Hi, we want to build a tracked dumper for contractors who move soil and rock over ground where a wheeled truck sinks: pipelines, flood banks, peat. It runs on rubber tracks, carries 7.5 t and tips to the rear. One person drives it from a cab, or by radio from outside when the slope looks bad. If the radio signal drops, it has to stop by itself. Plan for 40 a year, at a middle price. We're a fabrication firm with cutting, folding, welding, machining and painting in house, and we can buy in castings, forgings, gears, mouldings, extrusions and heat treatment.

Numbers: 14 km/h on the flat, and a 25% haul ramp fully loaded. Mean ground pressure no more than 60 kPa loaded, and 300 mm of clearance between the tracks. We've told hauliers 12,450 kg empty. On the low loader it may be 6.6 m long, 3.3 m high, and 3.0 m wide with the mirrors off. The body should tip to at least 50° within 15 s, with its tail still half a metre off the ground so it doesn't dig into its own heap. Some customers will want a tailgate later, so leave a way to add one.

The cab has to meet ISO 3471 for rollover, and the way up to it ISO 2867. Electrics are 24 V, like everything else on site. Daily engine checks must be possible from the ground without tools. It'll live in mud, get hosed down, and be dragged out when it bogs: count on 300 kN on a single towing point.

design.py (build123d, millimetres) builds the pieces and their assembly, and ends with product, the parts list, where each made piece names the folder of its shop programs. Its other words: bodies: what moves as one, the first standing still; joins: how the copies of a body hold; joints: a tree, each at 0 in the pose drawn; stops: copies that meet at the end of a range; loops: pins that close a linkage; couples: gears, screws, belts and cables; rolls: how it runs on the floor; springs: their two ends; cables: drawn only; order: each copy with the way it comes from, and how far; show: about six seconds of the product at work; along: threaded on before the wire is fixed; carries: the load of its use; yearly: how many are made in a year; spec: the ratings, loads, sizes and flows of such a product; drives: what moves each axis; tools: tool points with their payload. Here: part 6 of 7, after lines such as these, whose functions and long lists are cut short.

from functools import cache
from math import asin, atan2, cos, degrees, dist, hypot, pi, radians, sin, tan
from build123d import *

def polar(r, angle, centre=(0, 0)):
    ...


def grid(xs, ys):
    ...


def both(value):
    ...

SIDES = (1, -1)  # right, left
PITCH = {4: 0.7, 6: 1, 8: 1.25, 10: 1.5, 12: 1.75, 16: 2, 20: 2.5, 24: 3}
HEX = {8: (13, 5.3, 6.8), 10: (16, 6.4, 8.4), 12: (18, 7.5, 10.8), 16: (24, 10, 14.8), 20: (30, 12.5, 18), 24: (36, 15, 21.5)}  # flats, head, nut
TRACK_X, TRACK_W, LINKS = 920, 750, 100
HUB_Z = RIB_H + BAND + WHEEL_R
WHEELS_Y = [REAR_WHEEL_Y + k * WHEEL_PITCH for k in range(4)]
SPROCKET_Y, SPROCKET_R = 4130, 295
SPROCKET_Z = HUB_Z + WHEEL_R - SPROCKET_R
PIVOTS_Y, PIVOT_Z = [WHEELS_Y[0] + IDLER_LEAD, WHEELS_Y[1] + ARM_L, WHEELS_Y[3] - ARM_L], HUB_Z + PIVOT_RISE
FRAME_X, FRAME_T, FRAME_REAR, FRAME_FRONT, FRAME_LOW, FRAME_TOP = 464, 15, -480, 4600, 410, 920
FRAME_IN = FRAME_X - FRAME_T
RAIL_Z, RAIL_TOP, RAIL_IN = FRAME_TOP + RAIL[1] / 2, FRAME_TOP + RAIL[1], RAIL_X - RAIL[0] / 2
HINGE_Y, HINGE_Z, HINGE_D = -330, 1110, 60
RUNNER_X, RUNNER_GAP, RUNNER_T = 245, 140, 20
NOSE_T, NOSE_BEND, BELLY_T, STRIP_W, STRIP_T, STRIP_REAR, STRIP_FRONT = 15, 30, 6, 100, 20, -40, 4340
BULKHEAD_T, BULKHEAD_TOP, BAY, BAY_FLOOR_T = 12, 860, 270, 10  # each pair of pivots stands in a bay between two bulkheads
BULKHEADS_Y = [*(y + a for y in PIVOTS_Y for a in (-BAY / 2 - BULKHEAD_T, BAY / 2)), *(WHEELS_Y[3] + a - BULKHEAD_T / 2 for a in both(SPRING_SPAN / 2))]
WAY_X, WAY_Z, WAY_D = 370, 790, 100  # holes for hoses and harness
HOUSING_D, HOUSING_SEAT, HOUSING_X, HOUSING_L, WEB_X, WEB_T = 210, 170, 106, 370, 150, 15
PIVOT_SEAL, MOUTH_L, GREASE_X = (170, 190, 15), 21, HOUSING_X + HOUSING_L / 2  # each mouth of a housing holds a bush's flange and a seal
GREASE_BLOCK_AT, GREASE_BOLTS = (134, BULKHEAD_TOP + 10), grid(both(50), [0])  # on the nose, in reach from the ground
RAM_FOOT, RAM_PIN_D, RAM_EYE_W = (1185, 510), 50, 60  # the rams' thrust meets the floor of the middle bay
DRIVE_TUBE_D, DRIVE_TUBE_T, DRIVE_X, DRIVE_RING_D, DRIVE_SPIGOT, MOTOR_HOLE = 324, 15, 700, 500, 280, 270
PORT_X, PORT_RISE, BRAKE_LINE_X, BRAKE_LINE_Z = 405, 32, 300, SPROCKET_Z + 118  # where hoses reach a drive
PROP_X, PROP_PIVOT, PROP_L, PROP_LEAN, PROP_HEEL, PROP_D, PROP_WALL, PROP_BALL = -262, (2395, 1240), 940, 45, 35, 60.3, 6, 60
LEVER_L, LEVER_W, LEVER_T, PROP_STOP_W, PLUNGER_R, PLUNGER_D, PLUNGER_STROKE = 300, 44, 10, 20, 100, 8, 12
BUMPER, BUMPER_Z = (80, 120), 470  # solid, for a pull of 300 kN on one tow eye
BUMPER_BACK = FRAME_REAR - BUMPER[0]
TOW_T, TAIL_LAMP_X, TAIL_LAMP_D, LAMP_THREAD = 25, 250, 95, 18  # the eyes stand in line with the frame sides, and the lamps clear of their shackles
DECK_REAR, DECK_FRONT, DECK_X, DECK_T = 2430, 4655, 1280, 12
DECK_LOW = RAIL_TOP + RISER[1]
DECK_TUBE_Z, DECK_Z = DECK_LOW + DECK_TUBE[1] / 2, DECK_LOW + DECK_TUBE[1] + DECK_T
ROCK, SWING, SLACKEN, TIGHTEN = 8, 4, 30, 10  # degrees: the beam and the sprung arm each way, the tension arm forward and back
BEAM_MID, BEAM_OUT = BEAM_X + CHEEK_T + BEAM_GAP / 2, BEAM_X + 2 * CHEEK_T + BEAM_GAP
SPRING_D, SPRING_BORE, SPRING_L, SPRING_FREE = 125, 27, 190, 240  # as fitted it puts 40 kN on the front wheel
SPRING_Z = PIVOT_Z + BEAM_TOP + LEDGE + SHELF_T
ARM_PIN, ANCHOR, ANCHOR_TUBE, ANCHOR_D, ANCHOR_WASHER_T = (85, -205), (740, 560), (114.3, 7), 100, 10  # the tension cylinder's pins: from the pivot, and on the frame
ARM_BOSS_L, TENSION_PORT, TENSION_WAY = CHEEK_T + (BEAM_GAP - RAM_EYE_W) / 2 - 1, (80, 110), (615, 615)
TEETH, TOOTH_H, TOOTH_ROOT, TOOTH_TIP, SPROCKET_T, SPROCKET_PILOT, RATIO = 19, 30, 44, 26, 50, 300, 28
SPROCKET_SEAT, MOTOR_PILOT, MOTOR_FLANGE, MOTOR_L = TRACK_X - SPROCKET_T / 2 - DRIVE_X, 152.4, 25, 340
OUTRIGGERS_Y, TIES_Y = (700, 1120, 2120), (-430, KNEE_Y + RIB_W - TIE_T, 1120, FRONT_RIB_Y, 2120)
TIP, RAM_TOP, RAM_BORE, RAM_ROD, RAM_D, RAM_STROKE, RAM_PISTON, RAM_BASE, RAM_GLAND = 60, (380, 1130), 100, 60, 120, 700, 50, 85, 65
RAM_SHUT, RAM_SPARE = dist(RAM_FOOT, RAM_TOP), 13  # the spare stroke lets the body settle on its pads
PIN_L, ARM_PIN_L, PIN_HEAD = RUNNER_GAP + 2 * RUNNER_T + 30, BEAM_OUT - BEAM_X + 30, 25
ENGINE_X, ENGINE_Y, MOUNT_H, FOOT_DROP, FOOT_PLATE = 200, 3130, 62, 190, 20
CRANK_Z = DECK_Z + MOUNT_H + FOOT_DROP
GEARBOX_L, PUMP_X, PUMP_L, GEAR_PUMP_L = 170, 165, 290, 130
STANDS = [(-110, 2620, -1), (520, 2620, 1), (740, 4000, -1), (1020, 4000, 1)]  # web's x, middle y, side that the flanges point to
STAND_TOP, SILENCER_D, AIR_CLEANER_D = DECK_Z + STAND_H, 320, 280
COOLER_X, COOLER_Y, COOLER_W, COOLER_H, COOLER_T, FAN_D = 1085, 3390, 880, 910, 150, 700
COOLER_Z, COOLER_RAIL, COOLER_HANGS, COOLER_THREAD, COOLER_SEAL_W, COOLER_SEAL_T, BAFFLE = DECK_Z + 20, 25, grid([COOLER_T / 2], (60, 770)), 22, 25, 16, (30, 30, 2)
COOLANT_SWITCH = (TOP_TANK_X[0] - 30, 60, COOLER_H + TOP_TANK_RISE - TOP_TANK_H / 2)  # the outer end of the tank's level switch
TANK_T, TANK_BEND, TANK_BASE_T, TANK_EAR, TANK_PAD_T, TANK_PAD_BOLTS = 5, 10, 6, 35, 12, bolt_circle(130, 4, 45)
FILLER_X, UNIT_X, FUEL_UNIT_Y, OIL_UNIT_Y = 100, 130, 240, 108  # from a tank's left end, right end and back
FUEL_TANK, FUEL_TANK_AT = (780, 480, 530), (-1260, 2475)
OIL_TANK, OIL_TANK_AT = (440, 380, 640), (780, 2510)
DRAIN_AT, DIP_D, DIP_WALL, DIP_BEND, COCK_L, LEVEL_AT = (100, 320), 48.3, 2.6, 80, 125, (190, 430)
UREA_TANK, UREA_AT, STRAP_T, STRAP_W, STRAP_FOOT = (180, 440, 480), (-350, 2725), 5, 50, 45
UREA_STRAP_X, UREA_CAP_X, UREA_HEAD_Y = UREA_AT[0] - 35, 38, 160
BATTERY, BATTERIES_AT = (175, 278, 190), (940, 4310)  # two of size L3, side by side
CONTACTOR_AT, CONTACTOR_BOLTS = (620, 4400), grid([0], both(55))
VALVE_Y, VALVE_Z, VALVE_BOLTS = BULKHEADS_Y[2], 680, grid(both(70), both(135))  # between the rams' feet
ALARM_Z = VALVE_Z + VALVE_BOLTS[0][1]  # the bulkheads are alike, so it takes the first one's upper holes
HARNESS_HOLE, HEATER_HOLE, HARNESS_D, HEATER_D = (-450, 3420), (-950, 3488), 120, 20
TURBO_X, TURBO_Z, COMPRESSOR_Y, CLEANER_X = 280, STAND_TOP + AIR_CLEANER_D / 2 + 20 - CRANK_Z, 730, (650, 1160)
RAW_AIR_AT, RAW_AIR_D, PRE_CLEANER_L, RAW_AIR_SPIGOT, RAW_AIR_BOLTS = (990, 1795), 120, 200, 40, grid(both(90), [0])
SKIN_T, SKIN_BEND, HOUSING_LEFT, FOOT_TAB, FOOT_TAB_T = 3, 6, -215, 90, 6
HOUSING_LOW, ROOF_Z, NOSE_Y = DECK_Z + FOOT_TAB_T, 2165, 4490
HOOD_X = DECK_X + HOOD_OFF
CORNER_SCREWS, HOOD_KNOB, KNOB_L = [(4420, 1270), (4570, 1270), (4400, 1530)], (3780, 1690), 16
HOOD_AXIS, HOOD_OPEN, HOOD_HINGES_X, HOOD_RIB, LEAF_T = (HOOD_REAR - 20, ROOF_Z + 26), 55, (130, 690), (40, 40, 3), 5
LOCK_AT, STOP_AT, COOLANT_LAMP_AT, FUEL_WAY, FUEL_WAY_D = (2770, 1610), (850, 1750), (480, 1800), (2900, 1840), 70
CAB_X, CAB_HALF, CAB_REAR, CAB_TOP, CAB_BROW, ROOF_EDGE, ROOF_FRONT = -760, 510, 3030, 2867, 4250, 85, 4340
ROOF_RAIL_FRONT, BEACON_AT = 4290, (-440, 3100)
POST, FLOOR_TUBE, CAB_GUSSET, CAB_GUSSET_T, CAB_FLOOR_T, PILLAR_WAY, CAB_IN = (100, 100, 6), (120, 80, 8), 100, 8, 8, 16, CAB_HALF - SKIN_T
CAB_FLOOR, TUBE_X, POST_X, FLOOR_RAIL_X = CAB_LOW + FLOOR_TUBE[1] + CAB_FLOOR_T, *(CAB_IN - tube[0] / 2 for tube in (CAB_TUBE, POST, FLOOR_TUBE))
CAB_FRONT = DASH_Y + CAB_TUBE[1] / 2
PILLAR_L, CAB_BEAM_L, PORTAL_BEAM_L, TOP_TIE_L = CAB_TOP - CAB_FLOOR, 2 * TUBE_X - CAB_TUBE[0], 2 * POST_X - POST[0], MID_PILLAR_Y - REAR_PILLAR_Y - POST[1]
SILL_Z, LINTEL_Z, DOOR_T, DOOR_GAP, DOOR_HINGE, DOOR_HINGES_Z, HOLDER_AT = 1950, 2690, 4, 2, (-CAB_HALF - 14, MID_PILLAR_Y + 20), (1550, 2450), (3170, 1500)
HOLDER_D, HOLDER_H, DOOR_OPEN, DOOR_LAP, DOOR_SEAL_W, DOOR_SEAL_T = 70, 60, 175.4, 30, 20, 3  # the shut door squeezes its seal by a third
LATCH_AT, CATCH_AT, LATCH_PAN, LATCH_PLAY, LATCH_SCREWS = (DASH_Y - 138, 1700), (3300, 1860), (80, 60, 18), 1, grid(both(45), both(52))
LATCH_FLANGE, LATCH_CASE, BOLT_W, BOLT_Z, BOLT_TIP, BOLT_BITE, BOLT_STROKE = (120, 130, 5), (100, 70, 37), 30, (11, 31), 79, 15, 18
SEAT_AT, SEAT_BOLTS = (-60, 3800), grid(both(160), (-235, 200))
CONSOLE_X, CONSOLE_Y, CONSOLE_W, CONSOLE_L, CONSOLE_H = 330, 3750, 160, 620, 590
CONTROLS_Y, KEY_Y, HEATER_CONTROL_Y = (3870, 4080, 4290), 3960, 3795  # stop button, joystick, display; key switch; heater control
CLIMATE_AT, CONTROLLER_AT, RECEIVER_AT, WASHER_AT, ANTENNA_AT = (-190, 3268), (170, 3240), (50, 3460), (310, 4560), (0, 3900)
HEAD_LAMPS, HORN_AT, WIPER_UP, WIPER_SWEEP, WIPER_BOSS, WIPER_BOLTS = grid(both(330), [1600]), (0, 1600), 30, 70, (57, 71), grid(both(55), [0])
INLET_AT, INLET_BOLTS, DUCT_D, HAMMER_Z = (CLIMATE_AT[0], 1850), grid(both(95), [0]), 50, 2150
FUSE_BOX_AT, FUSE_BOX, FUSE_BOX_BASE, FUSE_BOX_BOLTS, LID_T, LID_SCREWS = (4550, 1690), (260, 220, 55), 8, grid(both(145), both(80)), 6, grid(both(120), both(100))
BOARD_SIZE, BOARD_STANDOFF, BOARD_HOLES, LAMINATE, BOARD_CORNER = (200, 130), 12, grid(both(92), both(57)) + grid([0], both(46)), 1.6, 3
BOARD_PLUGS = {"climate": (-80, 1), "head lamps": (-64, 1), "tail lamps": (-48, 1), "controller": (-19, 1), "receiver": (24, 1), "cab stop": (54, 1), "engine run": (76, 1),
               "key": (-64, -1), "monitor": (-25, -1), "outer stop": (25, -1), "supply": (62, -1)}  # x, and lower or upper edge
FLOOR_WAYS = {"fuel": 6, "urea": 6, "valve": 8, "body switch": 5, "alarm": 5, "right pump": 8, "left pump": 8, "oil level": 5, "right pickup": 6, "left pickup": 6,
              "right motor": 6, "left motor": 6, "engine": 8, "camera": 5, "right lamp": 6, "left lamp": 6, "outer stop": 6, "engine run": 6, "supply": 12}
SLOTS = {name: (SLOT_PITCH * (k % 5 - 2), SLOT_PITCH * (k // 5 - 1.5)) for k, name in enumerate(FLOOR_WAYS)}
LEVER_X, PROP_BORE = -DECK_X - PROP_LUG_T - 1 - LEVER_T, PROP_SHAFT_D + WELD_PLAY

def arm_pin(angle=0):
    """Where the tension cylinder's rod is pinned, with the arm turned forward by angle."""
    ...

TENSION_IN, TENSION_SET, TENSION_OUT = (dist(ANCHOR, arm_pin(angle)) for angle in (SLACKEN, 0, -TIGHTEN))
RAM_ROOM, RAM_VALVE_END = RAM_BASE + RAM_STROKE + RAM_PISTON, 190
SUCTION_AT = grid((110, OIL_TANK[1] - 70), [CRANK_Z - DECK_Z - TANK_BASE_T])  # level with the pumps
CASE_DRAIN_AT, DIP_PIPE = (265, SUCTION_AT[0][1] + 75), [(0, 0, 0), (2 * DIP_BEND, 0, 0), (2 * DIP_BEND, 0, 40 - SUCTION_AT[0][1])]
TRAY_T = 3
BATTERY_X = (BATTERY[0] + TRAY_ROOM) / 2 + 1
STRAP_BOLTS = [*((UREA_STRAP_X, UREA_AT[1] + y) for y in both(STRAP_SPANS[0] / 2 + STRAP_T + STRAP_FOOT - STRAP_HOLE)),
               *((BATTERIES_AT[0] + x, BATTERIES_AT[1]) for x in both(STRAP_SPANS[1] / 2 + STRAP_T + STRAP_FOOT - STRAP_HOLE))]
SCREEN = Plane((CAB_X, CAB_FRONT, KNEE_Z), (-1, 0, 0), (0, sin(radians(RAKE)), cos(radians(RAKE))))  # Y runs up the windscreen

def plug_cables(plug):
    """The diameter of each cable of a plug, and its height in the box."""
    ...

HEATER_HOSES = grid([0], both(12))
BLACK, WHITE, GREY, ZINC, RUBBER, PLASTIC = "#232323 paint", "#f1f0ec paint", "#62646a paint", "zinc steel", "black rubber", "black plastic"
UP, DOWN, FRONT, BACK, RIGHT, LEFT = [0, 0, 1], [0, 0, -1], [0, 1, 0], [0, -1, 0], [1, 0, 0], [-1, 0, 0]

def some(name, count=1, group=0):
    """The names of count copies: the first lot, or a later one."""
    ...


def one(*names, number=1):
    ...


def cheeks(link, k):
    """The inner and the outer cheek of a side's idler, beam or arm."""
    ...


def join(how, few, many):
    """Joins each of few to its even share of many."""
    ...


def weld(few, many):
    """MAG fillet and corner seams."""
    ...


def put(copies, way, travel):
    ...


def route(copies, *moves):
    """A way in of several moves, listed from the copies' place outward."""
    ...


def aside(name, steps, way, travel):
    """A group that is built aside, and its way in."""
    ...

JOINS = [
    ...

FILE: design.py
    *weld(some("Front rib strap", 2), some("Front rib web", 4)),
    *weld(some("Rear rib strap", 2), some("Rear rib web", 4)),
    *weld(one("Headboard"), ["Liner-1", *some("Top rail", 2), *some("Board gusset", 2), *some("Visor rib", 2), *some("Visor bar", 3), *some("Board post", 4), *some("Knee rib", 4)]),
    *weld(some("Board post", 4), some("Knee rib", 4)),
    *weld(["Runner foot-2"], one("Prop cup")),
    # deck, tanks and exhaust
    *weld(one("Deck plate"), [*some("Deck tube", 4), *some("Sill", 2), *some("Battery tray", 2), "Urea cradle-1"]),
    *(j for base in one("Deck plate", "Deck tube") for j in weld([base], some("Prop lug", 2))),
    *weld(one("Prop quadrant"), ["Sill-2", *some("Prop stop", 2)]),
    *weld(one("Prop", "Prop shaft"), one("Prop ball", "Prop lever")),
    *join("press", one("Pump gearbox"), one("Coupling")),  # the coupling is screwed to the flywheel and splined to the gearbox; both turn inside their units
    *(j for piece in one("Fuel tank base", "Fuel tank wrap", "Fuel tank back") for j in weld([piece], some("Fuel tank end", 2))),
    *(j for piece in one("Oil tank base", "Oil tank wrap", "Oil tank back") for j in weld([piece], one("Oil tank end", "Suction end"))),
    *weld(one("Fuel tank wrap"), one("Fuel tank base", "Fuel tank back", "Filler", "Tank pad")),
    *weld(one("Fuel tank base", "Oil tank base"), one("Fuel tank back", "Oil tank back")),
    *weld(one("Oil tank wrap"), ["Oil tank base-1", "Oil tank back-1", "Filler-2", "Tank pad-2"]),
    *weld(one("Suction end"), [*some("Suction cock", 2), *some("Dip pipe", 2), *one("Hose stub", "Level switch")]),
    *weld(one("Fuel tank base", "Oil tank base"), some("Tank drain", 2)),
    *weld(one("Stack tube"), ["Stack flange-1", "Stack tube-2"]),
    *weld(one("Silencer brace", "Cleaner brace"), some("Stand", 4)),
    *weld(some("Cooler stay", 2), some("Stay foot", 2)),
    *join("snap", some("Cooler stay", 2), some("Cooler bush", 4)),
    *join("press", one("Intake elbow"), one("Air cleaner", "Engine")),
    *join("clamp", one("Intake elbow"), some("Hose clamp", 2)),
    *join("glue", one("Urea strap", "Battery strap"), some("Strap pad", 2)),
    # housing
    *(j for wall in one("Housing side", "Housing wall") for j in weld([wall], one("Housing back", "Housing nose"))),
    *weld(one("Housing side", "Housing wall"), some("Housing foot", 4)),
    *weld(one("Nose foot"), one("Housing side", "Housing wall", "Housing nose")),
    *weld(one("Housing back", "Housing nose"), some("Hood bar", 2)),
    *weld(one("Housing side"), one("Hood boss") + some("Weld nut", 3) + some("Baffle rail", 2) + some("Baffle post", 2)),
    *join("glue", one("Cooler seal"), some("Baffle rail", 2) + some("Baffle post", 2)),
    *weld(one("Housing back"), some("Short nut bar", 4)),
    *weld(one("Housing nose"), some("Short nut bar", 2, 2) + some("Long nut bar", 4)),
    *(j for piece in one("Hood", "Cross rib") for j in weld([piece], some("Hood rib", 2))),
    *weld(one("Hood"), one("Cross rib")),
    *(j for piece in one("Mirror foot", "Mirror link") for j in weld([piece], one("Mirror arm", "Mirror stay"))),
    *join("clamp", one("Mirror arm"), one("Mirror", "Round mirror")),
    # cab; the glass is bonded with polyurethane
    *weld(one("Cab floor"), [*some("Floor rail", 2), *some("Floor tube", 3), *some("Cab hoop", 2), *some("Cab pillar", 4), *one("Cab right wall", "Cab left wall", "Cab back", "Cab front", "Footrest")]),
    *weld(some("Floor rail", 2), some("Floor tube", 3) * 2),
    *weld(some("Floor rail", 2), some("Mount pad", 4)),
    *weld(some("Portal beam", 2) * 2, some("Cab pillar", 4)),
    *weld(some("Top tie", 2), some("Cab pillar", 4)),
    *weld(some("Cab pillar", 4), some("Cab gusset", 16)),
    *weld([copy for beam in some("Portal beam", 2) * 2 for copy in ("Cab floor-1", beam)], some("Cab gusset", 16)),
    *weld(some("Cab hoop", 2), some("Cab pillar", 4)[1::2]),
    *weld(some("Cab hoop", 2), some("Cab beam", 2) * 2),
    *(j for name, count in (("Cab hoop", 2), ("Cab pillar", 4)) for j in weld(one("Cab right wall", "Cab left wall"), some(name, count))),
    *(j for panel in one("Cab front", "Cab roof") for j in weld([panel], some("Cab hoop", 2))),
    *weld(one("Cab roof"), [*some("Portal beam", 2), *some("Top tie", 2), "Ring nut-4"]),
    *weld(one("Cab brow"), ["Cab beam-2", *one("Cab right wall", "Cab left wall", "Cab roof")]),
    *weld(one("Cab back"), ["Cab pillar-1", "Cab pillar-3", "Grab rail-1", *some("Weld nut", 9)[7:]]),
    *weld(one("Cab right wall"), some("Weld nut", 7)[3:]),
    *weld(one("Cab front", "Entry foot"), one("Door rail", "Entry rail")),
    *weld(one("Cab left wall"), [*some("Hinge post", 2), *one("Cab mirror arm", "Catch bar")]),
    *weld(one("Catch bar"), some("Cab pillar", 2, 1)),
    *weld(["Cab hoop-2"], one("Striker")),
    *weld(one("Console"), some("Console side", 2)),
    *weld(one("Door"), [*some("Hinge socket", 2), *one("Door frame", "Door hook")]),
    *(j for piece in one("Cab roof", "Roof rail") for j in weld([piece], some("Rail post", 8))),
    *join("glue", one("Windscreen"), some("Cab hoop", 2) + some("Cab beam", 2)),
    *join("glue", ["Cab pillar-4"], one("Escape hammer")),
    *join("glue", one("Cab back", "Cab right wall", "Cab right wall", "Cab left wall", "Door"), ["Back glass-1", "Side glass-1", *some("Quarter glass", 2), "Door glass-1"]),
    *join("glue", one("Door"), one("Door seal")),
    *join("press", one("Mirror arm", "Mirror stay", "Mirror arm", "Mirror stay", "Cab mirror arm"), some("Tube plug", 5)),
    *join("press", one("Roof rail"), some("Rail plug", 2)),
    *join("snap", one("Deck plate", "Cab floor"), some("Grommet", 2) + one("Cable seal", "Hose seal")),
    *join("snap", ["Housing wall-1", "Stand-2", "Cab pillar-3"], one("Wall grommet", "Stand grommet", "Pillar grommet")),
    *join("clamp", one("Cab mirror arm"), ["Mirror-2"]),
]

# ---------------------------------------------------------------- hoses and wiring
def lead(body, spot, way):
    return [body, [round(v, 1) for v in spot], [round(v, 4) for v in way]]


def run(d, *spots, finish=RUBBER, first=()):
    """A hose or cable along the frame through corners, each rounded to 3.3 diameters; first are its points on another body."""
    spots = [Vector(p) for p in spots]
    ways = [(b - a).normalized() for a, b in zip(spots, spots[1:])]
    through = [(spots[0], ways[0])]
    for corner, before, after in zip(spots[1:], ways, ways[1:]):
        cut = max(3.3 * d * tan(radians(before.get_angle(after) / 2)), d)
        through += [(corner - before * cut, before), (corner + after * cut, after)]
    return {"d": d, "finish": finish, "through": [*first, *(lead("frame", *point) for point in [*through, (spots[-1], ways[-1])])]}


def on_barrel(x, foot, tip, along, up):
    """A point on the cylinder that is pinned at foot and tip, and the way that it points."""
    way = Vector(0, tip[0] - foot[0], tip[1] - foot[1]).normalized()
    return Vector(x, *foot) + way * along + Vector(0, way.Z, -way.Y) * up, way


def on_engine(x, y, z):
    return ENGINE_X + x, ENGINE_Y + y, CRANK_Z + z


PUMPS_X, PUMP_Y = [ENGINE_X + s * PUMP_X for s in SIDES], ENGINE_Y - GEARBOX_L
GEAR_PUMP_Y, VALVE_FACE, VALVE_TOP, OVER_Z = PUMP_Y - PUMP_L - 65, VALVE_Y - 140, VALVE_Z + 120, BULKHEAD_TOP + 35
TANK_X, STUB_Z, STUBS_Y = OIL_TANK_AT[0] + 8, DECK_Z + TANK_BASE_T + SUCTION_AT[0][1], [OIL_TANK_AT[1] + y for y, _ in SUCTION_AT]
STUB_X, CASE_DRAIN, LEVEL = TANK_X - COCK_L, *((OIL_TANK_AT[1] + y, DECK_Z + TANK_BASE_T + z) for y, z in (CASE_DRAIN_AT, LEVEL_AT))
COOLER_LOW, COOLER_TOP, FAN_X, FAN_Z = COOLER_Z + 48, COOLER_Z + COOLER_H - 48, COOLER_X - 270, COOLER_Z + COOLER_H / 2
FILTER = (OIL_TANK_AT[0] + OIL_TANK[0] - UNIT_X, OIL_TANK_AT[1] + OIL_UNIT_Y, DECK_Z + TANK_BASE_T + OIL_TANK[2] + TANK_PAD_T + 50)
SENDER = (FUEL_TANK_AT[0] + FUEL_TANK[0] - UNIT_X, FUEL_TANK_AT[1] + FUEL_UNIT_Y, DECK_Z + TANK_BASE_T + FUEL_TANK[2] + TANK_PAD_T + 50)
UREA_HEAD, CAN_Y, CAN_Z = (UREA_AT[0] + UREA_CAP_X, UREA_AT[1] + UREA_HEAD_Y, DECK_Z + TRAY_T + UREA_TANK[2] + 35), STANDS[0][1], STAND_TOP + SILENCER_D / 2 + 20
WIPER_AT = [SCREEN.from_local_coords((0, WIPER_UP, z)) for z in (SKIN_T - 25, -70)]  # the motor's stem, and a point behind it
HANDS = ("right", "left")


def in_cab(x, y, z):
    return CAB_X + x, y, CAB_FLOOR + z


def ram_hose(s, hand, port, reach, x, z):
    """Along the barrel, and round in a loop to the valve's face."""
    start, apex = on_barrel(s * (RUNNER_X + port), RAM_FOOT, RAM_TOP, RAM_VALVE_END, 90), on_barrel(s * (RUNNER_X + port + x) / 2, RAM_FOOT, RAM_TOP, reach, 90)[0]
    return run(16, (s * x, VALVE_FACE - 10, z), (s * x, VALVE_FACE, z), first=[lead(f"{hand} barrel", *start), lead(f"{hand} barrel", apex, (-s, 0, 0))])


HOSES = [
    # the two closed loops, each brake's release line and each motor's case drain, all over the front bay's bulkheads
    *(run(38, (x, PUMP_Y - port, CRANK_Z - 135), (x, PUMP_Y - port, over), (x, 3100, over), (s * PORT_X, 3700, z), (s * PORT_X, SPROCKET_Y - 98, z))
      for s, x in zip(SIDES, PUMPS_X) for port, over, z in ((130, BULKHEAD_TOP + 90, SPROCKET_Z + PORT_RISE), (220, BULKHEAD_TOP + 40, SPROCKET_Z - PORT_RISE))),
    *(run(12, (x, PUMP_Y - 175, CRANK_Z - 110), (x, PUMP_Y - 175, BULKHEAD_TOP + 50), (x, 3300, BULKHEAD_TOP + 50), (s * BRAKE_LINE_X, 3880, BRAKE_LINE_Z),
          (s * BRAKE_LINE_X, SPROCKET_Y, BRAKE_LINE_Z), (s * DRIVE_X, SPROCKET_Y, BRAKE_LINE_Z)) for s in SIDES for x in [ENGINE_X + s * (PUMP_X - 65)]),
    *(run(16, (s * PORT_X, SPROCKET_Y + 35, SPROCKET_Z + 75), (s * PORT_X, SPROCKET_Y + 35, z), (s * PORT_X, 3850, z), (x, 3200, z), (x, PUMP_Y - 260, z), (x, PUMP_Y - 260, CRANK_Z - 110))
      for s in SIDES for x, z in [(ENGINE_X + s * (PUMP_X - 65), BULKHEAD_TOP + 20)]),
    # suction, to the charge pumps and the gear pumps
    *(run(50, (x0, y, CRANK_Z), (x1, y, CRANK_Z)) for y, half in zip(STUBS_Y, (52, 110)) for x0, x1 in ((STUB_X, PUMPS_X[0] + half), (PUMPS_X[0] - half, PUMPS_X[1] + half))),
    # the pumps' cases drain straight to the tank: 70 L/min in a bore of 38 leaves them under 0.5 bar
    *(run(50, (x0, *CASE_DRAIN), (x1, *CASE_DRAIN)) for x0, x1 in ((PUMPS_X[1] + 110, PUMPS_X[0] - 110), (PUMPS_X[0] + 110, TANK_X - 50))),
    # tipping: pump to valve, valve to cooler, and both sides of both rams
    run(22, (PUMPS_X[0], GEAR_PUMP_Y, CRANK_Z - 70), (PUMPS_X[0], GEAR_PUMP_Y, OVER_Z), (PUMPS_X[0], 2350, OVER_Z), (45, 1750, OVER_Z), (45, 1180, OVER_Z), (45, 1180, VALVE_TOP)),
    run(28, (0, 1180, VALVE_TOP), (0, 1180, OVER_Z), (0, 1800, OVER_Z), (240, 2300, OVER_Z), (240, 3000, OVER_Z), (240, 3000, COOLER_LOW), (COOLER_X, 3000, COOLER_LOW)),
    *(ram_hose(s, hand, *way) for s, hand in zip(SIDES, HANDS) for way in ((-22, 290, 65, 745), (22, 335, 25, 775))),
    # charge pressure to the tension cylinders
    *(run(12, (s * FRAME_IN, *TENSION_WAY), (s * WAY_X, *TENSION_WAY), (s * WAY_X, 900, WAY_Z), (s * WAY_X, 2560, WAY_Z), (x - 48, PUMP_Y - 275, WAY_Z), (x - 48, PUMP_Y - 275, CRANK_Z - 110),
          first=[lead(f"{hand} adjuster", on_barrel(s * (BEAM_MID - 35), ANCHOR, arm_pin(), *TENSION_PORT[::-1])[0], (-s, 0, 0))]) for s, hand, x in zip(SIDES, HANDS, PUMPS_X)),
    # grease, from the block on the nose to each pivot
    *(run(6, (x, FRAME_FRONT + NOSE_T, z), (x, y, z), (s * GREASE_X, y, z), (s * GREASE_X, y, PIVOT_Z + HOUSING_D / 2 + 16), finish=PLASTIC)
      for s in SIDES for k, y in enumerate(PIVOTS_Y) for x, z in [(GREASE_BLOCK_AT[0] + s * (4 + 8 * k), GREASE_BLOCK_AT[1])]),
    # fan, and from the cooler to the return filter: 125 L/min in a bore of 38 is 1.8 m/s
    run(22, (PUMPS_X[1], GEAR_PUMP_Y, CRANK_Z + 70), (PUMPS_X[1], GEAR_PUMP_Y, FAN_Z + 20), (PUMPS_X[1], 2920, FAN_Z + 20), (700, 2920, FAN_Z + 20), (700, COOLER_Y - 25, FAN_Z + 20), (FAN_X, COOLER_Y - 25, FAN_Z + 20)),
    run(28, (FAN_X, COOLER_Y + 25, FAN_Z - 20), (720, COOLER_Y + 25, FAN_Z - 20), (720, 3080, COOLER_LOW), (COOLER_X, 3080, COOLER_LOW)),
    run(50, (COOLER_X + 40, COOLER_Y - COOLER_W / 2, COOLER_TOP - 12), (COOLER_X + 40, 2868, COOLER_TOP - 12), (FILTER[0], 2748, FILTER[2] + 10), (FILTER[0], FILTER[1] + 48, FILTER[2] + 10)),

    # raw air, exhaust, charge air and water
    run(RAW_AIR_D, *((RAW_AIR_AT[0], y, RAW_AIR_AT[1]) for y in (NOSE_Y - RAW_AIR_SPIGOT, STANDS[2][1] + PRE_CLEANER_L))),
    run(100, on_engine(TURBO_X, 370, TURBO_Z), on_engine(TURBO_X, 230, TURBO_Z), (640, CAN_Y + 340, CAN_Z), (640, CAN_Y + 200, CAN_Z), finish="stainless steel"),
    run(76, on_engine(TURBO_X + 100, 615, TURBO_Z), on_engine(TURBO_X + 200, 615, TURBO_Z), (COOLER_X - 110, 3640, COOLER_TOP), (COOLER_X, 3640, COOLER_TOP)),
    run(76, (COOLER_X, 3000, COOLER_TOP), (480, 3000, COOLER_TOP), on_engine(-150, -130, 420), on_engine(-150, 130, 420)),
    run(50, on_engine(130, 850, 540), on_engine(210, 850, 540), (700, 3780, COOLER_TOP), (COOLER_X, 3780, COOLER_TOP)),
    run(50, (COOLER_X, 3720, COOLER_LOW), (850, 3720, COOLER_LOW), (500, 3720, CRANK_Z - 60), on_engine(150, 590, -60)),
    # coolant to the cab's heater and back
    *(run(20, (x, CLIMATE_AT[1] + 140, z), (x, y, z), (x, y, DECK_TUBE_Z), (ENGINE_X - 170, y, DECK_TUBE_Z), (ENGINE_X - 170, y, CRANK_Z - 80))
      for _, a in HEATER_HOSES for x, y, z in [(HEATER_HOLE[0], HEATER_HOLE[1] + a, CAB_FLOOR + 115 + a)]),
    # fresh air to the heater, and water to the wiper's jet
    run(DUCT_D, (CAB_X + INLET_AT[0], CAB_REAR + 20, INLET_AT[1]), (CAB_X + INLET_AT[0], CLIMATE_AT[1], INLET_AT[1]), in_cab(*CLIMATE_AT, 320), finish=PLASTIC),
    run(6, in_cab(WASHER_AT[0] + 40, WASHER_AT[1] + 40, 190), in_cab(WASHER_AT[0] + 40, WASHER_AT[1] + 40, 330), in_cab(WASHER_AT[0] + 40, 4730, 330), in_cab(5, 4730, 330), *(p + Vector(5, 0, 0) for p in WIPER_AT[::-1])),
    # fuel and its return, and urea
    *(run(14, (SENDER[0], SENDER[1] + y, SENDER[2]), (SENDER[0], SENDER[1] + y, FUEL_WAY[1] + 10), (-400, FUEL_WAY[0] + y, FUEL_WAY[1] + 10), (-100 - 2 * y, FUEL_WAY[0] + y, FUEL_WAY[1] + 10),
          (-100 - 2 * y, ENGINE_Y + 330, 1600), (-100 - 2 * y, ENGINE_Y + 1125, CRANK_Z + 30 - 3 * y), on_engine(-225, 1125, 30 - 3 * y)) for y in both(10)),
    run(10, UREA_HEAD, (*UREA_HEAD[:2], FUEL_WAY[1] - 15), (200, UREA_HEAD[1], FUEL_WAY[1] - 15), (200, UREA_HEAD[1], CAN_Z), (200, CAN_Y + 195, CAN_Z)),
]


def from_board(plug, height, k=0):
    """Out of a plug of the fuse board and through its gland, up or down to a height over the floor."""
    (u, edge), x = BOARD_PLUGS[plug], CAB_IN - plug_cables(plug)[k][1]
    return [(CAB_X + x, FUSE_BOX_AT[0] + u, FUSE_BOX_AT[1] - edge * BOARD_SIZE[1] / 2), in_cab(x, FUSE_BOX_AT[0] + u, height)]


def by_console(x, height, low=None):
    """Rearward through the console and over the gussets; low is the height at which it leaves, if that is another."""
    return [in_cab(x, CONSOLE_Y + CONSOLE_L + 20, height), in_cab(x, 3560, low or height)]


def from_controller(k, reach):
    """Out of the plug in its front, in two rows of three, and into the console."""
    x, z = CONTROLLER_AT[0] + 70 - 12 * (k // 2), 18 + 18 * (k % 2)
    return [in_cab(x, CONTROLLER_AT[1] + 75, z), in_cab(x, 3510, z), in_cab(x + 50, 3590, z), in_cab(x + 50, reach, z)]


def through_floor(name, above, to):
    x, y = HARNESS_HOLE[0] + SLOTS[name][0], HARNESS_HOLE[1] + SLOTS[name][1]
    return [(x, y, CAB_FLOOR + above), (x, y, to)]


def down(name, above, to):
    """Through the seal in the cab's floor and the deck, inward over the riser, and down to a height."""
    top, turn = through_floor(name, above, DECK_LOW + 52 + SLOTS[name][0])
    return [top, turn, (turn[0] + 110, *turn[1:]), (turn[0] + 110, turn[1], to)]


def controlled(name, to, *onward, way=down):
    """From the plug in the controller's top through the floor."""
    (u, v), (x, y) = SLOTS[name], CONTROLLER_AT
    return run(FLOOR_WAYS[name], in_cab(x + u, y + 20 - v, 50), in_cab(x + u, y + 20 - v, 110 + v), *way(name, 110 + v, to), *onward)


def left_way(angle, to):
    """Rearward through the bulkheads, round the tension cylinder's hose."""
    x, z = polar(28, angle, (-WAY_X, WAY_Z))
    return [(x, 2950, z), (x, to, z)]


def under(y, height):
    """Up to a control on the console."""
    return [in_cab(CONSOLE_X, y, height), in_cab(CONSOLE_X, y, CONSOLE_H - 22)]


TAIL_Y = BULKHEADS_Y[0] - 35
CAMERA_WAY_Y = TAIL_Y - 15
TERMINAL_Z, POST_SIDE, STUD_Z = DECK_Z + TRAY_T + BATTERY[2] + 18, DECK_Z + TRAY_T + BATTERY[2] + 10, DECK_Z + 105
TERMINALS = [(BATTERIES_AT[0] + x, BATTERIES_AT[1] + y) for x, y in grid(both(BATTERY_X + BATTERY[0] / 2 - 35), both(BATTERY[1] / 2 - 35))]
STUDS = [(CONTACTOR_AT[0], CONTACTOR_AT[1] + y) for y in both(20)]
RED = "#b02018 rubber"
LAMP_X, LAMP_Z = COOLANT_LAMP_AT
SWITCH_AT = (COOLER_X + COOLANT_SWITCH[0], COOLER_Y + COOLANT_SWITCH[1], COOLER_Z + COOLANT_SWITCH[2])

WIRING = [
    # batteries in series, main switch and its key, starter; the alternator charges on the batteries' side of the switch
    run(14, (*TERMINALS[1], TERMINAL_Z), (*TERMINALS[1], 1470), (*TERMINALS[3], 1470), (*TERMINALS[3], TERMINAL_Z)),
    run(14, (*TERMINALS[2], TERMINAL_Z), (*TERMINALS[2], 1470), (*STUDS[0], 1470), (*STUDS[0], STUD_Z), finish=RED),
    run(14, (*STUDS[1], STUD_Z), (*STUDS[1], CRANK_Z), (620, ENGINE_Y + 380, CRANK_Z), on_engine(250, 380, 0), finish=RED),
    run(14, (*TERMINALS[0], TERMINAL_Z), (*TERMINALS[0], 1520), (590, 4250, 1520), (590, ENGINE_Y + 200, CRANK_Z), on_engine(250, 200, 0)),
    run(10, on_engine(290, 1000, 230), on_engine(350, 1000, 230), (550, STUDS[0][1], STUD_Z - 8), (STUDS[0][0] - 5, STUDS[0][1], STUD_Z - 8), finish=RED),
    run(6, (DECK_X - 25, *LOCK_AT), (1232, *LOCK_AT), (1232, 2912, LOCK_AT[1]), (1232, 2912, DECK_Z + 30), (640, 2912, DECK_Z + 30), (640, 4150, DECK_Z + 30),
        (CONTACTOR_AT[0], 4280, DECK_Z + 45), (CONTACTOR_AT[0], CONTACTOR_AT[1] - 35, DECK_Z + 45)),
    # minus: on from the cab's two-core supply cable, and the strap that earths the frame
    run(8, (CONTACTOR_AT[0] + 35, CONTACTOR_AT[1], DECK_Z + 40), (700, CONTACTOR_AT[1], DECK_Z + 40), (700, 4490, POST_SIDE), (TERMINALS[0][0], 4490, POST_SIDE), (TERMINALS[0][0], TERMINALS[0][1] + 9, POST_SIDE)),
    run(10, (TERMINALS[0][0] + 9, TERMINALS[0][1], POST_SIDE), (STRAP_BOLTS[2][0], TERMINALS[0][1], POST_SIDE), (*STRAP_BOLTS[2], DECK_Z + 70), (*STRAP_BOLTS[2], DECK_Z + STRAP_T + HEX[10][1])),
    # coolant lamp: from its fuse at the main switch, and on to the header tank's level switch, over the hoses and the air cleaner
    run(5, (LAMP_X - 4, NOSE_Y - 25, LAMP_Z), (LAMP_X - 4, NOSE_Y - 60, LAMP_Z), (LAMP_X - 4, 4470, DECK_Z + 68), (CONTACTOR_AT[0], 4470, DECK_Z + 68), (CONTACTOR_AT[0], CONTACTOR_AT[1] + 35, DECK_Z + 68)),
    run(5, SWITCH_AT, (840, *SWITCH_AT[1:]), (840, 3600, 2115), (840, 3940, 2115), (840, 4400, 1885), (LAMP_X + 4, NOSE_Y - 60, LAMP_Z), (LAMP_X + 4, NOSE_Y - 25, LAMP_Z)),
    # from the fuse board
    run(12, *from_board("supply", 570), *by_console(392, 570, 260), *down("supply", 260, 1040), (360, 4085, 1040), (360, 4085, DECK_Z + 40),
        (360, CONTACTOR_AT[1], DECK_Z + 40), (CONTACTOR_AT[0] - 35, CONTACTOR_AT[1], DECK_Z + 40)),
    run(6, *from_board("outer stop", 550), *by_console(392, 550, 240), *down("outer stop", 240, 1015), (380, 4100, 1015), (380, 4100, DECK_Z + 20), (380, 4330, DECK_Z + 20), (520, 4330, DECK_Z + 20),
        (520, 4400, STOP_AT[1]), (STOP_AT[0], 4400, STOP_AT[1]), (STOP_AT[0], NOSE_Y - 25, STOP_AT[1])),
    run(8, *from_board("monitor", 535), in_cab(370, 4400, 535), *under(CONTROLS_Y[2] + 9, 535)),
    run(8, *from_board("key", 520), in_cab(365, 4390, 520), in_cab(365, KEY_Y + 90, 520), *under(KEY_Y, 520)),
    run(6, *from_board("engine run", 125), *by_console(385, 125), *down("engine run", 125, 1065), (ENGINE_X - 170, 3740, 1065), on_engine(-170, 610, 60)),
    run(6, *from_board("cab stop", 115), in_cab(365, 4390, 115), *under(CONTROLS_Y[0], 115)),
    run(6, *from_board("receiver", 139), *by_console(385, 139), in_cab(RECEIVER_AT[0], RECEIVER_AT[1] + 40, 139), in_cab(RECEIVER_AT[0], RECEIVER_AT[1] + 40, 60)),
    run(10, *from_board("controller", 154), *by_console(385, 154)[:1], in_cab(385, CONTROLLER_AT[1], 154), *(in_cab(CONTROLLER_AT[0] + 80, CONTROLLER_AT[1], z) for z in (154, 50))),
    *(run(6, *from_board("tail lamps", 169 + 10 * k, k), *by_console(385, 169 + 10 * k), *down(f"{hand} lamp", 169 + 10 * k, 760 + 10 * k), *left_way(angle, TAIL_Y),
          (s * TAIL_LAMP_X, TAIL_Y, BUMPER_Z), (s * TAIL_LAMP_X, BUMPER_BACK + 14, BUMPER_Z)) for k, (s, hand, angle) in enumerate(zip(SIDES, HANDS, (330, 210)))),
    run(6, *from_board("climate", 191), *by_console(385, 191), *(in_cab(CLIMATE_AT[0] + 100, y, 191) for y in (3560, CLIMATE_AT[1] + 140))),
    *(run(6, *from_board("head lamps", 213 - 10 * k, k), in_cab(428 - 8 * k, 4520, 213 - 10 * k), in_cab(428 - 8 * k, 4760 - 12 * k, z - CAB_FLOOR), (CAB_X + x, 4760 - 12 * k, z), (CAB_X + x, CAB_FRONT - 22, z))
      for k, (x, z) in enumerate(HEAD_LAMPS)),
    # from the controller
    *(controlled(f"{hand} pump", 978 + 10 * k, (ENGINE_X + s * 12, 2900, 978 + 10 * k), (ENGINE_X + s * 12, 2900, CRANK_Z + 140), (ENGINE_X + s * 12, PUMP_Y - 165, CRANK_Z + 140),
                 (ENGINE_X + s * (PUMP_X - 115), PUMP_Y - 165, CRANK_Z + 140)) for k, (s, hand) in enumerate(zip(SIDES, HANDS))),
    *(controlled(f"{hand} pickup", 930 + 10 * k, (s * 250, SPROCKET_Y + 102, 930 + 10 * k), (s * 250, SPROCKET_Y + 102, SPROCKET_Z), (s * (DRIVE_X - 162), SPROCKET_Y + 102, SPROCKET_Z))
      for k, (s, hand) in enumerate(zip(SIDES, HANDS))),
    *(controlled(f"{hand} motor", 900 + 10 * k, (s * 250, SPROCKET_Y, 900 + 10 * k), (s * 250, SPROCKET_Y, SPROCKET_Z), (s * (DRIVE_X - MOTOR_L), SPROCKET_Y, SPROCKET_Z))
      for k, (s, hand) in enumerate(zip(SIDES, HANDS))),
    controlled("engine", 1053, (ENGINE_X - 170, 3680, 1053), on_engine(-170, 550, 60)),
    controlled("oil level", 1000, (ENGINE_X, 2930, 1000), (ENGINE_X, 2930, LEVEL[1]), (640, 2930, LEVEL[1]), (640, *LEVEL), (TANK_X - 45, *LEVEL)),
    controlled("valve", 810, *left_way(30, VALVE_FACE + 45), (-260, VALVE_FACE + 45, VALVE_Z + 50), (-160, VALVE_FACE + 45, VALVE_Z + 50)),
    controlled("alarm", 830, *left_way(90, TAIL_Y), (-50, TAIL_Y, ALARM_Z)),
    controlled("body switch", 990, (-324, 2600, 990), (0, 2230, 990), (0, 2210, RAIL_TOP + 30), (0, TIES_Y[-1] + 20, RAIL_TOP + 30)),
    controlled("fuel", DECK_Z + 22, (-482, 3005, DECK_Z + 22), (-482, 3005, SENDER[2] - 20), (-482, SENDER[1], SENDER[2] - 20), (SENDER[0] + 48, SENDER[1], SENDER[2] - 20), way=through_floor),
    controlled("urea", DECK_Z + 22, (-466, 3005, DECK_Z + 22), *((x, 3005, UREA_HEAD[2] - 15) for x in (-466, UREA_HEAD[0])), (UREA_HEAD[0], UREA_HEAD[1] + 40, UREA_HEAD[2] - 15), way=through_floor),
    run(6, *from_controller(0, CONTROLS_Y[1] - 100), *under(CONTROLS_Y[1], 18)),
    run(6, *from_controller(1, 3760), in_cab(300, CONTROLS_Y[2] - 100, 400), *under(CONTROLS_Y[2], 400)),
    run(6, *from_controller(2, 4400), in_cab(420, 4450, 18), in_cab(420, 4715, 18), in_cab(390, 4735, 250), in_cab(HORN_AT[0], 4735, 250), (CAB_X + HORN_AT[0], 4760, HORN_AT[1]), (CAB_X + HORN_AT[0], CAB_FRONT - 22, HORN_AT[1])),
    run(6, *from_controller(3, WASHER_AT[1] - 60)),
    run(6, *from_controller(4, 4410), in_cab(405, 4458, 18), in_cab(405, 4700, 18), in_cab(375, 4720, 315), in_cab(-5, 4720, 315), *(p - Vector(5, 0, 0) for p in WIPER_AT[::-1])),
    run(6, *(in_cab(CONTROLLER_AT[0] - 90, y, 28) for y in (CONTROLLER_AT[1] + 75, RECEIVER_AT[1] - 70))),
    run(5, *(in_cab(CONTROLLER_AT[0] - 40, y, 28) for y in (CONTROLLER_AT[1] + 75, SEAT_AT[1] - 100)), in_cab(SEAT_AT[0] + 135, SEAT_AT[1] - 100, 28)),
    run(6, *(in_cab(CONTROLLER_AT[0] - 80, 3190, z) for z in (50, 350)), in_cab(-POST_X, 3190, 350), in_cab(-POST_X, 3190, PILLAR_L / 2), in_cab(-POST_X, BEACON_AT[1], PILLAR_L / 2),
        (CAB_X + BEACON_AT[0], BEACON_AT[1], 2700), (CAB_X + BEACON_AT[0], BEACON_AT[1], CAB_TOP - 22)),
    # from the heater's control to its blower and water valve
    run(6, *under(HEATER_CONTROL_Y, 305)[::-1], in_cab(CONSOLE_X, 3500, 305), *(in_cab(CLIMATE_AT[0] + 100, y, 305) for y in (3500, CLIMATE_AT[1] + 140))),
    # camera, antenna, and the engine's own sensors
    run(5, *under(CONTROLS_Y[2] - 8, 470)[::-1], in_cab(372, 4200, 470), in_cab(372, 3560, 280), *down("camera", 280, 790), *left_way(150, CAMERA_WAY_Y), (0, CAMERA_WAY_Y, 900),
        (0, CAMERA_WAY_Y, RAIL_TOP + 35), (0, HINGE_Y + 30, RAIL_TOP + 35)),
    run(5, (CAB_X + ANTENNA_AT[0], ANTENNA_AT[1], CAB_TOP - 22), (CAB_X + ANTENNA_AT[0], ANTENNA_AT[1], 2780), (CAB_X + 438, 3715, 2780), in_cab(438, 3715, 300), in_cab(200, 3715, 220),
        in_cab(RECEIVER_AT[0] + 30, RECEIVER_AT[1], 220), in_cab(RECEIVER_AT[0] + 30, RECEIVER_AT[1], 60)),
    run(8, on_engine(-195, 570, 210), on_engine(-340, 570, 210), (-140, 3000, CAN_Z), (-140, CAN_Y + SILENCER_D / 2, CAN_Z)),
    run(5, on_engine(-170, 760, 200), on_engine(-170, 1110, 200), (800, 4240, CRANK_Z + TURBO_Z), (800, STANDS[2][1] + AIR_CLEANER_D / 2, CRANK_Z + TURBO_Z)),
]


def wheel_copies(k):
    return [*(c for name in ("Wheel disc", "Wheel rim", "Wheel tread") for c in some(name, 2, k)), *some("Wheel stud", 8, k), *some("Wheel nut", 8, k), *some("Cap bolt", 4, k),
            *one("Hub", "Inner cup", "Outer cup", "Hub seal", "Hub cap", "Cap ring", number=k + 1)]


def axle_copies(k):
    return one("Stub axle", "Cone spacer", "Axle sleeve", "Inner cone", "Outer cone", "Tab washer", "Axle nut", number=k + 1)


def trunnion_copies(k):
    return [*one("Trunnion", "End cap", number=k + 1), *some("End cap bolt", 4, k)]


BODY_PIECES = {"Trough": 1, "Tail floor": 1, "Tail bevel": 2, "Tail side": 2, "Tail lip": 1, "Top rail": 2, "Runner": 4, "Runner foot": 2, "Runner tie": 5, "Hinge web": 2,
               "Eye boss": 4, "Hinge eye": 4, "Front rib web": 4, "Front rib strap": 2, "Rear rib web": 4, "Rear rib strap": 2, "Outrigger": 6, "Lashing hook": 2, "Headboard": 1, "Liner": 1,
               "Board gusset": 2, "Visor rib": 2, "Visor bar": 3, "Board post": 4, "Knee rib": 4, "Prop cup": 1, "Blanking plate": 4, "Blanking bolt": 8, "Hinge pin": 2}
BODIES = {"frame": ["Frame side-1"],
          "body": [*(c for name, count in BODY_PIECES.items() for c in some(name, count)), *some("Ram pin", 2, 1), *some("Keeper", 2), *some("Keeper", 2, 2), *some("Keeper bolt", 4), *some("Keeper bolt", 4, 2)]}
JOINTS = [{"name": "tip", "type": "hinge", "on": "frame", "moves": "body", "at": [0, HINGE_Y, HINGE_Z], "axis": RIGHT, "range": [0, TIP]}]
DOOR_AXIS, KNOB_OUT = [CAB_X + DOOR_HINGE[0], DOOR_HINGE[1], DOOR_HINGES_Z[0]], 14 * 360
BODIES |= {"prop": one("Prop", "Prop ball", "Prop shaft", "Prop lever", "Prop bolt", "Prop nut", "Plunger"), "plunger": one("Plunger pin"),
           "door": [*one("Door", "Door frame", "Door glass", "Door seal", "Door latch", "Door hook"), *some("Latch screw", 4), *some("Hinge socket", 2)], "latch": ["Latch bolt-1"], "catch": ["Latch bolt-2"],
           "hood": [*one("Hood", "Cross rib"), *some("Hood rib", 2), *some("Hinge leaf", 2), *some("Hood bolt", 4), *some("Hood nut", 4)], "hood knob": one("Star knob"), "wiper": one("Wiper spindle", "Wiper arm", "Wiper nut")}
JOINTS += [{"name": "prop", "type": "hinge", "on": "frame", "moves": "prop", "at": [PROP_X, *PROP_PIVOT], "axis": RIGHT, "range": [0, PROP_LEAN],
            "after": {"tip": TIP, "plunger": PLUNGER_STROKE}, "holds_by": one("Plunger pin", "Prop quadrant")},
           {"name": "plunger", "type": "slide", "on": "prop", "moves": "plunger", "at": [LEVER_X, PROP_PIVOT[0], PROP_PIVOT[1] + PLUNGER_R], "axis": LEFT, "range": [0, PLUNGER_STROKE],
            "holds_by": one("Plunger", "Plunger pin")},
           {"name": "door", "type": "hinge", "on": "frame", "moves": "door", "at": DOOR_AXIS, "axis": UP, "range": [0, DOOR_OPEN],
            "lifts_off": True, "after": {"latch": BOLT_STROKE, "catch": BOLT_STROKE}, "holds_by": one("Latch bolt", "Striker")},
           *({"name": name, "type": "slide", "on": carrier, "moves": name, "at": [CAB_X - CAB_HALF, *spot], "axis": way, "range": [0, BOLT_STROKE], "holds_by": one("Door latch", "Latch bolt", number=n)}
             for n, name, carrier, spot, way in ((1, "latch", "door", LATCH_AT, BACK), (2, "catch", "frame", CATCH_AT, FRONT))),
           {"name": "hood", "type": "hinge", "on": "frame", "moves": "hood", "at": [HOOD_HINGES_X[0], *HOOD_AXIS], "axis": RIGHT, "range": [0, HOOD_OPEN],
            "after": {"hood knob": KNOB_OUT}, "holds_by": one("Hinge base", "Hinge leaf")},
           {"name": "hood knob", "type": "screw", "on": "frame", "moves": "hood knob", "at": [HOOD_X, *HOOD_KNOB], "axis": RIGHT, "pitch": PITCH[8], "range": [0, KNOB_OUT], "comes_out": True},
           {"name": "wiper", "type": "hinge", "on": "frame", "moves": "wiper", "at": list(WIPER_AT[0]), "axis": list(-SCREEN.z_dir), "range": [0, WIPER_SWEEP]}]
STOPS = [*({"joint": "prop", "at": end, "between": ["Prop lever-1", stop]} for end, stop in zip((0, PROP_LEAN), some("Prop stop", 2))),
         *({"joint": "plunger", "at": end, "between": one("Plunger pin", "Plunger")} for end in (0, PLUNGER_STROKE)),
         *({"joint": name, "at": end, "between": one("Latch bolt", "Door latch", number=k + 1)} for k, name in enumerate(("latch", "catch")) for end in (0, BOLT_STROKE)),
         {"joint": "door", "at": DOOR_OPEN, "between": one("Door", "Door holder")}]
LOOPS, COUPLES, DRIVES, SPRINGS = [], [], [], []
for k, (s, hand) in enumerate(zip(SIDES, HANDS)):
    n, sprocket_at, pivots_at = k + 1, [s * TRACK_X, SPROCKET_Y, SPROCKET_Z], [[s * GREASE_X, y, PIVOT_Z] for y in PIVOTS_Y]
    BODIES |= {
        f"{hand} tensioner": [*cheeks("idler", k), *some("Arm boss", 2, k), f"Arm pin-{n}", f"Keeper-{n + 6}", *some("Keeper bolt", 2, k + 6), *trunnion_copies(3 * k), *axle_copies(4 * k)],
        f"{hand} beam": [*cheeks("beam", k), *some("Beam flange", 2, k), *trunnion_copies(3 * k + 1), *axle_copies(4 * k + 1), *axle_copies(4 * k + 2)],
        f"{hand} arm": [*cheeks("arm", k), *one("Arm top", "Arm bottom", "Spring plate", number=n), f"Spring screw-{n + 2}", *trunnion_copies(3 * k + 2), *axle_copies(4 * k + 3)],
        f"{hand} adjuster": one("Adjuster barrel", number=n),
        f"{hand} adjuster rod": one("Adjuster rod", number=n),
        **{f"{hand} wheel {i + 1}": wheel_copies(4 * k + i) for i in range(4)},
        f"{hand} sprocket": [*one("Sprocket", "Drive hub", number=n), *some("Sprocket bolt", 16, k)],
        f"{hand} rotor": one("Motor shaft", "Drive sun", number=n),
        f"{hand} barrel": one("Ram barrel", number=n),
        f"{hand} rod": one("Ram rod", number=n)}
    JOINTS += [
        {"name": f"{hand} drive", "type": "hinge", "on": "frame", "moves": f"{hand} sprocket", "at": sprocket_at, "axis": LEFT},
        {"name": f"{hand} motor", "type": "hinge", "on": "frame", "moves": f"{hand} rotor", "at": sprocket_at, "axis": LEFT},
        {"name": f"{hand} tension", "type": "hinge", "on": "frame", "moves": f"{hand} tensioner", "at": pivots_at[0], "axis": RIGHT, "range": [-TIGHTEN, SLACKEN],
         "holds_by": one("Adjuster barrel", "Adjuster rod", number=n)},
        {"name": f"{hand} rock", "type": "hinge", "on": "frame", "moves": f"{hand} beam", "at": pivots_at[1], "axis": RIGHT, "range": [-ROCK, ROCK], "holds_by": "load"},
        {"name": f"{hand} swing", "type": "hinge", "on": "frame", "moves": f"{hand} arm", "at": pivots_at[2], "axis": RIGHT, "range": [-SWING, SWING], "holds_by": "load"},
        {"name": f"{hand} anchor", "type": "hinge", "on": "frame", "moves": f"{hand} adjuster", "at": [s * BEAM_MID, *ANCHOR], "axis": RIGHT},
        {"name": f"{hand} adjuster", "type": "slide", "on": f"{hand} adjuster", "moves": f"{hand} adjuster rod", "at": [s * BEAM_MID, *ANCHOR],
         "axis": list(on_barrel(0, ANCHOR, arm_pin(), 0, 0)[1]), "range": [TENSION_IN - TENSION_SET, TENSION_OUT - TENSION_SET]},
        *({"name": f"{hand} wheel {i + 1}", "type": "hinge", "on": f"{hand} {carrier}", "moves": f"{hand} wheel {i + 1}", "at": [s * TRACK_X, WHEELS_Y[i], HUB_Z], "axis": LEFT}
          for i, carrier in enumerate(("tensioner", "beam", "beam", "arm"))),
        {"name": f"{hand} ram foot", "type": "hinge", "on": "frame", "moves": f"{hand} barrel", "at": [s * RUNNER_X, *RAM_FOOT], "axis": RIGHT},
        {"name": f"{hand} ram", "type": "slide", "on": f"{hand} barrel", "moves": f"{hand} rod", "at": [s * RUNNER_X, *RAM_FOOT],
         "axis": list(on_barrel(0, RAM_FOOT, RAM_TOP, 0, 0)[1]), "range": [0, RAM_STROKE - RAM_SPARE]}]
    STOPS += [*({"joint": f"{hand} {joint}", "at": way * end, "between": [top, f"Buffer-{4 * k + 2 * i + 1 + (way < 0)}"]}
                for i, (joint, end, top) in enumerate((("rock", ROCK, f"Beam flange-{2 * k + 1}"), ("swing", SWING, f"Arm top-{n}"))) for way in SIDES),
              *({"joint": f"{hand} tension", "at": end, "between": one("Adjuster rod", "Adjuster barrel", number=n)} for end in (-TIGHTEN, SLACKEN))]
    LOOPS += [{"between": [f"{hand} rod", "body"], "at": [s * RUNNER_X, *RAM_TOP], "axis": RIGHT},
              {"between": [f"{hand} adjuster rod", f"{hand} tensioner"], "at": [s * BEAM_MID, *arm_pin()], "axis": RIGHT}]
    SPRINGS += [{"copy": f"Arm spring-{n}", "from": [f"{hand} arm", [s * BEAM_MID, WHEELS_Y[3], SPRING_Z]], "to": ["frame", [s * BEAM_MID, WHEELS_Y[3], SPRING_Z + SPRING_L]]}]
    COUPLES += [{"follows": f"{hand} motor", "drive": f"{hand} drive", "ratio": -RATIO, "between": one("Drive sun", "Drive hub", number=n), "unit": True},
                *({"follows": f"{hand} wheel {i + 1}", "drive": f"{hand} drive", "between": [f"Wheel tread-{8 * k + 2 * i + 2}", f"Sprocket-{n}"], "belt": f"Track-{n}"} for i in range(4))]
    # 125 cm3 at 400 bar through 28 : 1, less losses, gives 19.5 kNm, or 61 kN of pull; 14 km/h is 700 degrees a second.
    DRIVES += [{"joint": f"{hand} drive", "by": one("Travel motor", "Motor shaft", number=n), "rated": 12000, "peak": 19500, "speed": 700, "brake": True}]
# Both rams work together, 157 kN each at 200 bar on a lever of 450; "by" names one, and the brake is their load-holding valves
DRIVES += [{"joint": "tip", "by": one("Ram barrel", "Ram rod"), "rated": 125000, "peak": 139000, "speed": TIP / 13, "brake": True},
           {"joint": "wiper", "by": one("Wiper motor", "Wiper spindle"), "rated": 4, "peak": 12, "speed": 100}]

FRAME_WELDING = [
    put(one("Frame side"), UP, 50),
    put(some("Bulkhead", 8) + some("Drive bulkhead", 2) + one("Anchor tube"), LEFT, 50),
    put(["Frame side-2"], LEFT, 50),
    put(some("Belly strip", 2), DOWN, 50),
    put(some("Bay floor", 3), UP, 500),
    put(some("Pivot web", 6), UP, 500),
    *(step for k, out in enumerate((RIGHT, LEFT)) for step in (
        put(some("Pivot housing", 3, k) + some("Anchor stud", 1, k), out, 400),
        put(some("Buffer shelf", 4, k) + some("Spring lug", 2, k) + one("Drive tube", number=k + 1), out, 50),
        put(some("Buffer gusset", 4, k) + one("Drive ring", number=k + 1), out, 50))),
    *(step for k in range(4) for step in aside(f"ram lug {k + 1}", [put(some("Ram lug", 1, k), UP, 50), put(some("Pin boss", 1, k), (LEFT, RIGHT)[k % 2], 50)], BACK, 200)),
    put(some("Frame rail", 2), UP, 50),
    put(one("Rear cross tube", "Cross tube", "Rest tube"), UP, 150),
    put(some("Hinge bracket", 4), UP, 50),
    put(["Hinge boss-1"], RIGHT, 150),
    put(["Hinge boss-2"], LEFT, 150),
    put(one("Nose plate"), FRONT, 300),
    put(one("Bumper"), BACK, 50),
    put(one("Hitch plate") + some("Tow eye", 2), BACK, 50),
    put(some("Tow eye", 2, 1), FRONT, 50),
    put(some("Riser", 2), UP, 50),
    put(some("Rail cap", 4)[::2] + some("Riser cap", 4)[::2], BACK, 20),
    put(some("Rail cap", 4)[1::2] + some("Riser cap", 4)[1::2], FRONT, 20),
    put(some("Deck tube", 4), UP, 50),
    put(some("Deck tube cap", 8)[::2], RIGHT, 20),
    put(some("Deck tube cap", 8)[1::2], LEFT, 20),
    put(some("Sill", 2), UP, 100),
    put(one("Step hanger"), FRONT, 20),
    put(some("Sill cap", 4)[::2], BACK, 20),
    put(some("Sill cap", 4)[1::2] + ["Sill cap-5"], FRONT, 20),
    put(some("Step side", 2) + one("Step bracket"), DOWN, 80),
    put(some("Step", 2) + one("Top step"), LEFT, 170),
    put(one("Deck plate"), UP, 50),
    put(some("Battery tray", 2) + some("Prop lug", 2) + one("Urea cradle"), UP, 120),
    put(one("Prop quadrant"), LEFT, 20),
    put(some("Prop stop", 2), LEFT, 20),
]


def pin_steps(name, first, keeper, ways, drop=0):
    """Pins, one from each of ways, with their keepers and bolts."""
    return [step for k, way in enumerate(ways) for step in (put(some(name, 1, first + k), way, PIN_L), route(some("Keeper", 1, keeper + k), (0, 0, 12), (120 * way[0], 0, 0), *[(0, 0, -drop)] * (drop > 0)), put(some("Keeper bolt", 2, keeper + k), way, 30))]


def link_steps(k, i):
    """Welds a side's tension arm, beam or sprung arm, presses its stub axles in, and slides its trunnion into the frame."""
    (out, back), n, pivot, axles = ((RIGHT, LEFT), (LEFT, RIGHT))[k], k + 1, 3 * k + i, slice(*((0, 1), (1, 3), (3, 4))[i])
    inner, outer = cheeks(("idler", "beam", "arm")[i], k)
    flanges = [[], some("Beam flange", 2, k), one("Arm top", "Arm bottom", number=n)][i]
    steps = [put([inner], UP, 50), put(some("Trunnion", 1, pivot), back, 150), put(some("Axle sleeve", 4, k)[axles] + flanges, out, 50), put([outer], out, 120)]
    if i == 0:
        steps += [put([boss], way, 40) for boss, way in zip(some("Arm boss", 2, k), (RIGHT, LEFT))]
    if i == 2:
        steps += [put([f"Spring plate-{n}"], UP, 20), put([f"Spring screw-{n + 2}"], UP, 30)]
    steps += [put(some("Stub axle", 4, k)[axles], back, 550)]
    if i == 0:
        steps += [put(one("Adjuster barrel", "Adjuster rod", number=n), FRONT, 200), *pin_steps("Arm pin", k, k + 6, [out])]
    return [*aside(f"link {pivot + 1}", steps, out, 400), route(some("End cap", 1, pivot), (30 * back[0], 0, 0), (0, 0, 400)), put(some("End cap bolt", 4, pivot), back, 50),
            *(put([copy], out, 40) for copy in one("Anchor washer", "Anchor bolt", number=n) if i == 0)]


def spring_steps(k):
    """The free spring is stood on the hanging arm, and its seat is laid on and drawn down."""
    n, away = k + 1, (200 * SIDES[k], 0, 0)
    return [route([f"Arm spring-{n}"], (0, 0, 30), away),
            {"group": f"spring seat {n}", "steps": [put([f"Spring seat-{n}"], UP, 20), put([f"Spring screw-{n}"], DOWN, 30)]},
            route([f"@spring seat {n}"], (0, 0, 50), away), put(some("Draw bolt", 2, k), UP, 90)]


def wheel_steps(i):
    out, back = ((RIGHT, LEFT), (LEFT, RIGHT))[i // 4]
    own = lambda name: some(name, 1, i)
    wheel = lambda n, way: aside(f"wheel {n + 1}", [put(some("Wheel rim", 1, n), UP, 50), put(some("Wheel disc", 1, n), way, 250),
                                                    {"put": some("Wheel tread", 1, n), "in_place": "poured"}], out, 500)  # the rubber is pressed and cured on
    return [put(own("Cone spacer"), out, 220),
            *aside(f"hub {i + 1}", [put(own("Hub"), UP, 50), put(some("Wheel stud", 8, i), back, 80), put(own("Inner cup") + own("Inner cone"), back, 60), put(own("Hub seal"), back, 30),
                                    put(own("Outer cup") + own("Outer cone"), out, 70)], out, 250),
            put(own("Tab washer"), out, 40), put(own("Axle nut"), out, 40),
            *aside(f"hub cap {i + 1}", [put(own("Hub cap"), UP, 50), put(own("Cap ring"), back, 20)], out, 30),
            put(some("Cap bolt", 4, i), out, 30), *wheel(2 * i, out), *wheel(2 * i + 1, back), put(some("Wheel nut", 8, i), out, 40)]


def drive_steps(k):
    out, back = ((RIGHT, LEFT), (LEFT, RIGHT))[k]
    unit = [put(one("Drive spindle", "Drive hub", "Drive sun", number=k + 1), UP, 50), put(one("Travel motor", "Motor shaft", number=k + 1), back, 100), put(some("Motor screw", 4, k), back, 400)]
    return [*aside(f"drive {k + 1}", unit, out, 400), put(some("Drive bolt", 16, k), out, 350), put(some("Sprocket", 1, k), out, 200), put(some("Sprocket bolt", 16, k), out, 90)]
